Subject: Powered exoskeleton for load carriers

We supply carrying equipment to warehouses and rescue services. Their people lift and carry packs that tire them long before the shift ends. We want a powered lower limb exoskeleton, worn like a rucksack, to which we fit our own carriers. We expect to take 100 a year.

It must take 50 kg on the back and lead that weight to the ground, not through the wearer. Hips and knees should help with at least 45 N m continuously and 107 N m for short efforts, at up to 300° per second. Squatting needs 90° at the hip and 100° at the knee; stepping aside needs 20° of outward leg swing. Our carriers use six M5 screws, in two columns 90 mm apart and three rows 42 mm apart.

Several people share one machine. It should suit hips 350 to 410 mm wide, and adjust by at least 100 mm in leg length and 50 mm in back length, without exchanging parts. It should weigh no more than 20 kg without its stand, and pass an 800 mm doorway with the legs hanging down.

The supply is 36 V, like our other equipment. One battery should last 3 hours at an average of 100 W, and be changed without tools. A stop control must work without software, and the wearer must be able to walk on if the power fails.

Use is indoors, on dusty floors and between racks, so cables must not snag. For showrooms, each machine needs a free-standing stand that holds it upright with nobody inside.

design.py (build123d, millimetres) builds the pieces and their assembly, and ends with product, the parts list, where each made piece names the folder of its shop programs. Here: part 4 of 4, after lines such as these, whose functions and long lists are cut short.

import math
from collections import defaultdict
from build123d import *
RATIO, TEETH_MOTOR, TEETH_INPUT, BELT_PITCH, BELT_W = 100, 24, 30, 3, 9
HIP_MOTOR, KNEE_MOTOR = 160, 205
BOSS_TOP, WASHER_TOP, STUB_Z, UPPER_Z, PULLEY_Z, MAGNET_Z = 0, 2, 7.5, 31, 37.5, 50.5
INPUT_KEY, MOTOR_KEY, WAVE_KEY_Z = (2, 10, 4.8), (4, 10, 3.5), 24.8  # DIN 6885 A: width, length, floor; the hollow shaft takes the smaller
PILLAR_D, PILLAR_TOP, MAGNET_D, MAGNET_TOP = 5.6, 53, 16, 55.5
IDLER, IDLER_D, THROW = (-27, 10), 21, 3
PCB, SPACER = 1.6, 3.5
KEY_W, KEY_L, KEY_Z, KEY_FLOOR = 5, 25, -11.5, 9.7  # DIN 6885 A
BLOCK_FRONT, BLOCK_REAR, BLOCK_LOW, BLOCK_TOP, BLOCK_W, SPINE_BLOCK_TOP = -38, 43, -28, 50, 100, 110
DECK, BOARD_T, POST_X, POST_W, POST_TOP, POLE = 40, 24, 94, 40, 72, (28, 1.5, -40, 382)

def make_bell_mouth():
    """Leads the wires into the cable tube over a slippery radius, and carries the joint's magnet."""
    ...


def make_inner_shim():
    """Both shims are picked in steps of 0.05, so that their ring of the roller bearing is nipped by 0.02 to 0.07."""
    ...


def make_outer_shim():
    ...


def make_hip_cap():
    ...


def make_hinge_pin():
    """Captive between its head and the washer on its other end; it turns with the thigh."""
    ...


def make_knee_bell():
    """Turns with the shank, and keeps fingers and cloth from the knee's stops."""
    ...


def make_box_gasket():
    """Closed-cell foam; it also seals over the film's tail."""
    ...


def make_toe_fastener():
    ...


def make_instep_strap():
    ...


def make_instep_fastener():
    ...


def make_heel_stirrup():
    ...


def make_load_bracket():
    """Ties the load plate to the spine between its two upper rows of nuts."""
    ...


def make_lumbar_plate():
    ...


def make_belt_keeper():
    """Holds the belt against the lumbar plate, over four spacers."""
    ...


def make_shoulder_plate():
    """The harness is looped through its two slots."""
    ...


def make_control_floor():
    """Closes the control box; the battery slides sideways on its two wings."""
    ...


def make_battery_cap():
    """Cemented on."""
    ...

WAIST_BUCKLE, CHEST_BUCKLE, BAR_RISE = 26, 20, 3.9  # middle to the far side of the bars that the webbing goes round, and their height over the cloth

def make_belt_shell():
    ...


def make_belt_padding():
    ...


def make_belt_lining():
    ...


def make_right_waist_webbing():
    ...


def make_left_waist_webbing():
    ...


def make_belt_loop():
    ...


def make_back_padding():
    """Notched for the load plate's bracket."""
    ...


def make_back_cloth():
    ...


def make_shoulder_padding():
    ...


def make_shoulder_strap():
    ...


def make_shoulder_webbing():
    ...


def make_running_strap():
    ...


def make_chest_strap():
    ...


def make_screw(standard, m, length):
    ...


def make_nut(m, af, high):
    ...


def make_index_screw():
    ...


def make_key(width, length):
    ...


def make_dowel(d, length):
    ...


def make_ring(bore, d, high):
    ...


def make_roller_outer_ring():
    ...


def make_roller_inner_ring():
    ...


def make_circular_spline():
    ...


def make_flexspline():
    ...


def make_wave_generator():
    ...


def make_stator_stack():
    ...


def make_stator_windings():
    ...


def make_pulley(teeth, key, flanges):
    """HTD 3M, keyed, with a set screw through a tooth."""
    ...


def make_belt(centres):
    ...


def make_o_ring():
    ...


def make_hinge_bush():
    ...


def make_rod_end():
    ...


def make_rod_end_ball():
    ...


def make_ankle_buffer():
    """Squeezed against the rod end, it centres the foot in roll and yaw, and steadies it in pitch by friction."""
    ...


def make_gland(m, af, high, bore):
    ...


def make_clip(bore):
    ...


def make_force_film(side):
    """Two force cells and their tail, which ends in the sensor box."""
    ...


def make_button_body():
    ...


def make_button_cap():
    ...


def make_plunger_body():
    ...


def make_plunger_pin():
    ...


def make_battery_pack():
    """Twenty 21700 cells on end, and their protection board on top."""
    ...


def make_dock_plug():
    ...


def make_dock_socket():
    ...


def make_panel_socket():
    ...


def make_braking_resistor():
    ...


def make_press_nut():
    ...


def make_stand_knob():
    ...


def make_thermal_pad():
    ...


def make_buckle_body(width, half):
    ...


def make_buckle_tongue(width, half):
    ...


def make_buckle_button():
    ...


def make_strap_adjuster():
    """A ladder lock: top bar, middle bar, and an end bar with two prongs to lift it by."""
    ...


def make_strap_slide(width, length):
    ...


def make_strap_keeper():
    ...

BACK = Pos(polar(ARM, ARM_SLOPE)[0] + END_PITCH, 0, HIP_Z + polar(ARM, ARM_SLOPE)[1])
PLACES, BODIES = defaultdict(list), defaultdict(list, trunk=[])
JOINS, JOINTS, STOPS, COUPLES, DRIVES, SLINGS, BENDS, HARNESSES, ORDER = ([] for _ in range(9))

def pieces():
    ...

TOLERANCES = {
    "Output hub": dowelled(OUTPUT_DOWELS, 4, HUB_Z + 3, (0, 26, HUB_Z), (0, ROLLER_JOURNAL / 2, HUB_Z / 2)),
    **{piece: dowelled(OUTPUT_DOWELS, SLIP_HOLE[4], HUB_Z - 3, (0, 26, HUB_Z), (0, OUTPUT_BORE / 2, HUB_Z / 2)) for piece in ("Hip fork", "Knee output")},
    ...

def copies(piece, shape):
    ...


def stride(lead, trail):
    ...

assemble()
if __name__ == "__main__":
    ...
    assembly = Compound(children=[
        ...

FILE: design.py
        *copies("Lumbar plate", make_lumbar_plate()),  # Lumbar plate
        *copies("Belt shell", make_belt_shell()),  # Belt shell
        *copies("Left waist webbing", make_left_waist_webbing()),  # Left waist webbing
        *copies("Right waist webbing", make_right_waist_webbing()),  # Right waist webbing
        *copies("Belt loop", make_belt_loop()),  # Belt loop
        *copies("Belt keeper", make_belt_keeper()),  # Belt keeper
        *copies("Belt padding", make_belt_padding()),  # Belt padding
        *copies("Belt lining", make_belt_lining()),  # Belt lining
        *copies("Shoulder plate", make_shoulder_plate()),  # Shoulder plate
        *copies("Back padding", make_back_padding()),  # Back padding
        *copies("Back cloth", make_back_cloth()),  # Back cloth
        *copies("Shoulder strap", make_shoulder_strap()),  # Shoulder strap
        *copies("Shoulder padding", make_shoulder_padding()),  # Shoulder padding
        *copies("Shoulder webbing", make_shoulder_webbing()),  # Shoulder webbing
        *copies("Running strap", make_running_strap()),  # Running strap
        *copies("Toe fastener", make_toe_fastener()),  # Toe fastener
        *copies("Instep strap", make_instep_strap()),  # Instep strap
        *copies("Instep fastener", make_instep_fastener()),  # Instep fastener
        *copies("Heel stirrup", make_heel_stirrup()),  # Heel stirrup
        *copies("Box gasket", make_box_gasket()),  # Box gasket
        *copies("Inner shim", make_inner_shim()),  # Inner shim
        *copies("Outer shim", make_outer_shim()),  # Outer shim
        *copies("Bell mouth", make_bell_mouth()),  # Bell mouth
        *copies("Hinge pin", make_hinge_pin()),  # Hinge pin
        *copies("Knee bell", make_knee_bell()),  # Knee bell
        *copies("Hip cap", make_hip_cap()),  # Hip cap
        *copies("Load bracket", make_load_bracket()),  # Load bracket
        *copies("Control floor", make_control_floor()),  # Control floor
        *copies("Battery cap", make_battery_cap()),  # Battery cap
        *copies("Chest strap", make_chest_strap()),  # Chest strap
        *copies("Stand foot", make_ring(0, 40, DECK - BOARD_T)),  # Stand foot
        *copies("Pole plug", make_ring(0, 24.9, 10)),  # Pole plug
        *copies("Dowel 8x50", make_dowel(8, 50)),  # Dowel 8x50
        *copies("Stop button", make_button_body()),  # Stop button
        *copies("Stop button cap", make_button_cap()),  # Stop button cap
        *copies("Stop button nut", make_nut(16, 19, 3)),  # Stop button nut
        *copies("Plunger body", make_plunger_body()),  # Plunger body
        *copies("Plunger pin", make_plunger_pin()),  # Plunger pin
        *copies("Width key", make_key(KEY_W, KEY_L)),  # Width key
        *copies("Motor key", make_key(*MOTOR_KEY[:2])),  # Motor key
        *copies("Input key", make_key(*INPUT_KEY[:2])),  # Input key
        *copies("Mode button", make_button_body()),  # Mode button
        *copies("Mode button cap", make_button_cap()),  # Mode button cap
        *copies("Service socket", make_panel_socket()),  # Service socket
        *copies("Charge socket", make_panel_socket()),  # Charge socket
        *copies("Socket nut", make_nut(8, 10, 2)),  # Socket nut
        *copies("Dock plug", make_dock_plug()),  # Dock plug
        *copies("Dock socket", make_dock_socket()),  # Dock socket
        *copies("Braking resistor", make_braking_resistor()),  # Braking resistor
        *copies("Press nut", make_press_nut()),  # Press nut
        *copies("Stand knob", make_stand_knob()),  # Stand knob
        *copies("Hinge washer", make_ring(5.3, 15, 1.2)),  # Hinge washer
        *copies("Lead grommet", make_ring(2, 7, 4)),  # Lead grommet
        *copies("Board spacer", make_ring(2.7, 5, SPACER)),  # Board spacer
        *copies("Loom gland", make_gland(12, 15, 18, 4.8)),  # Loom gland
        *copies("Roller bearing outer ring", make_roller_outer_ring()),  # Roller bearing outer ring
        *copies("Roller bearing inner ring", make_roller_inner_ring()),  # Roller bearing inner ring
        *copies("Dowel 4x12", make_dowel(4, 12)),  # Dowel 4x12
        *copies("Flexspline", make_flexspline()),  # Flexspline
        *copies("Circular spline", make_circular_spline()),  # Circular spline
        *copies("Bearing 6800 outer ring", make_ring(13, 19, 5)),  # Bearing 6800 outer ring
        *copies("Bearing 6800 inner ring", make_ring(10, 12.9, 5)),  # Bearing 6800 inner ring
        *copies("Wave generator", make_wave_generator()),  # Wave generator
        *copies("Bearing 6801 outer ring", make_ring(15, 21, 5)),  # Bearing 6801 outer ring
        *copies("Bearing 6801 inner ring", make_ring(12, 14.9, 5)),  # Bearing 6801 inner ring
        *copies("Carrier seal", make_o_ring()),  # Carrier seal
        *copies("Input pulley", make_pulley(TEETH_INPUT, INPUT_KEY, [0])),  # Input pulley
        *copies("Ring magnet", make_ring(10, MAGNET_D, MAGNET_TOP - MAGNET_Z)),  # Ring magnet
        *copies("Stator stack", make_stator_stack()),  # Stator stack
        *copies("Stator windings", make_stator_windings()),  # Stator windings
        *copies("Edge grommet", make_ring(5, 7, 4)),  # Edge grommet
        *copies("Rotor ring", make_ring(33, 41.8, 14)),  # Rotor ring
        *copies("Motor pulley", make_pulley(TEETH_MOTOR, MOTOR_KEY, [0, 11])),  # Motor pulley
        *copies("Idler bearing", make_ring(12, IDLER_D, 5)),  # Idler bearing
        *copies("Idler washer", make_ring(3.2, 7, 0.5)),  # Idler washer
        *copies("Thermal pad", make_thermal_pad()),  # Thermal pad
        *copies("Loom clip", make_clip(4.1)),  # Loom clip
        *copies("Hip belt", make_belt(HIP_MOTOR)),  # Hip belt
        *copies("Hinge bush", make_hinge_bush()),  # Hinge bush
        *copies("Wall grommet", make_ring(10, 13, 4)),  # Wall grommet
        *copies("Gland nut", make_nut(12, 17, 4)),  # Gland nut
        *copies("Dowel 6x30", make_dowel(6, 30)),  # Dowel 6x30
        *copies("Dowel 6x12", make_dowel(6, 12)),  # Dowel 6x12
        *copies("Loom grommet", make_ring(3.2, 9, 4)),  # Loom grommet
        *copies("Lead clip", make_clip(1.8)),  # Lead clip
        *copies("Knee belt", make_belt(KNEE_MOTOR)),  # Knee belt
        *copies("Motor grommet", make_ring(7, 9, 4)),  # Motor grommet
        *copies("Index screw", make_index_screw()),  # Index screw
        *copies("Left force film", make_force_film(-1)),  # Left force film
        *copies("Rod end", make_rod_end()),  # Rod end
        *copies("Rod end ball", make_rod_end_ball()),  # Rod end ball
        *copies("Ankle buffer", make_ankle_buffer()),  # Ankle buffer
        *copies("Ankle washer", make_ring(10.5, 27, 4)),  # Ankle washer
        *copies("Foot gland", make_gland(8, 11, 12, 2.4)),  # Foot gland
        *copies("Right force film", make_force_film(1)),  # Right force film
        *copies("Battery pack", make_battery_pack()),  # Battery pack
        *copies("Waist buckle", make_buckle_body(50, WAIST_BUCKLE)),  # Waist buckle
        *copies("Waist buckle tongue", make_buckle_tongue(50, WAIST_BUCKLE)),  # Waist buckle tongue
        *copies("Waist buckle button", make_buckle_button()),  # Waist buckle button
        *copies("Belt spacer", make_ring(4.3, 8, 3)),  # Belt spacer
        *copies("Strap keeper", make_strap_keeper()),  # Strap keeper
        *copies("Strap slide", make_strap_slide(38, 6)),  # Strap slide
        *copies("Strap glide", make_strap_slide(25, 16)),  # Strap glide
        *copies("Strap adjuster", make_strap_adjuster()),  # Strap adjuster
        *copies("Chest buckle", make_buckle_body(25, CHEST_BUCKLE)),  # Chest buckle
        *copies("Chest buckle tongue", make_buckle_tongue(25, CHEST_BUCKLE)),  # Chest buckle tongue
        *copies("Button screw M2.5x6", make_screw("ISO7380", 2.5, 6)),  # Button screw M2.5x6
        *copies("Button screw M3x20", make_screw("ISO7380", 3, 20)),  # Button screw M3x20
        *copies("Button screw M4x10", make_screw("ISO7380", 4, 10)),  # Button screw M4x10
        *copies("Button screw M4x16", make_screw("ISO7380", 4, 16)),  # Button screw M4x16
        *copies("Button screw M5x12", make_screw("ISO7380", 5, 12)),  # Button screw M5x12
        *copies("Button screw M6x12", make_screw("ISO7380", 6, 12)),  # Button screw M6x12
        *copies("Cap screw M10x40", make_screw("ISO4762", 10, 40)),  # Cap screw M10x40
        *copies("Cap screw M2.5x10", make_screw("ISO4762", 2.5, 10)),  # Cap screw M2.5x10
        *copies("Cap screw M2.5x12", make_screw("ISO4762", 2.5, 12)),  # Cap screw M2.5x12
        *copies("Cap screw M2.5x16", make_screw("ISO4762", 2.5, 16)),  # Cap screw M2.5x16
        *copies("Cap screw M2.5x8", make_screw("ISO4762", 2.5, 8)),  # Cap screw M2.5x8
        *copies("Cap screw M3x10", make_screw("ISO4762", 3, 10)),  # Cap screw M3x10
        *copies("Cap screw M3x18", make_screw("ISO4762", 3, 18)),  # Cap screw M3x18
        *copies("Cap screw M3x30", make_screw("ISO4762", 3, 30)),  # Cap screw M3x30
        *copies("Cap screw M4x30", make_screw("ISO4762", 4, 30)),  # Cap screw M4x30
        *copies("Cap screw M5x12", make_screw("ISO4762", 5, 12)),  # Cap screw M5x12
        *copies("Cap screw M5x20", make_screw("ISO4762", 5, 20)),  # Cap screw M5x20
        *copies("Cap screw M6x12", make_screw("ISO4762", 6, 12)),  # Cap screw M6x12
        *copies("Cap screw M6x45", make_screw("ISO4762", 6, 45)),  # Cap screw M6x45
        *copies("Cap screw M8x60", make_screw("ISO4762", 8, 60)),  # Cap screw M8x60
        *copies("Cap screw M10x30", make_screw("ISO4762", 10, 30)),  # Cap screw M10x30
        *copies("Countersunk screw M2.5x6", make_screw("ISO10642", 2.5, 6)),  # Countersunk screw M2.5x6
        *copies("Countersunk screw M3x8", make_screw("ISO10642", 3, 8)),  # Countersunk screw M3x8
        *copies("Set screw M3x4", make_screw("ISO4026", 3, 4)),  # Set screw M3x4
        *copies("Set screw M4x4", make_screw("ISO4026", 4, 4)),  # Set screw M4x4
        *copies("Tapping screw 2.9x13", make_screw("TAPPING", 2.9, 13)),  # Tapping screw 2.9x13
    ])
    product = {
        "name": "Lower limb exoskeleton",
        "yearly": 100,
        "pieces": pieces(),
        "bodies": BODIES, "joins": JOINS, "joints": JOINTS, "stops": STOPS, "couples": COUPLES, "drives": DRIVES, "slings": SLINGS, "bends": BENDS,
        "harnesses": HARNESSES, "order": ORDER, "tolerances": TOLERANCES,
        "tools": [{"on": "Load plate-1", "at": list((BACK * Pos(BLOCK_REAR + 3, 0, 103)).position), "payload_kg": 50}],
        # The frame takes the load's weight to the ground; the drives assist, and the wearer balances the rest of its moment
        "carries": [{"on": ["Load plate-1"], "newtons": 500}],
        "show": stride("left", "right") + stride("right", "left"),
        "spec": {"grams": 39100, "volts": 36, "watts": 100, "run_hours": 3, "loads": [{"joint": d["joint"], "newton_metres": d["peak"]} for d in DRIVES]},  # estimated: 18 kg of robot, and 21.1 kg of stand
    }
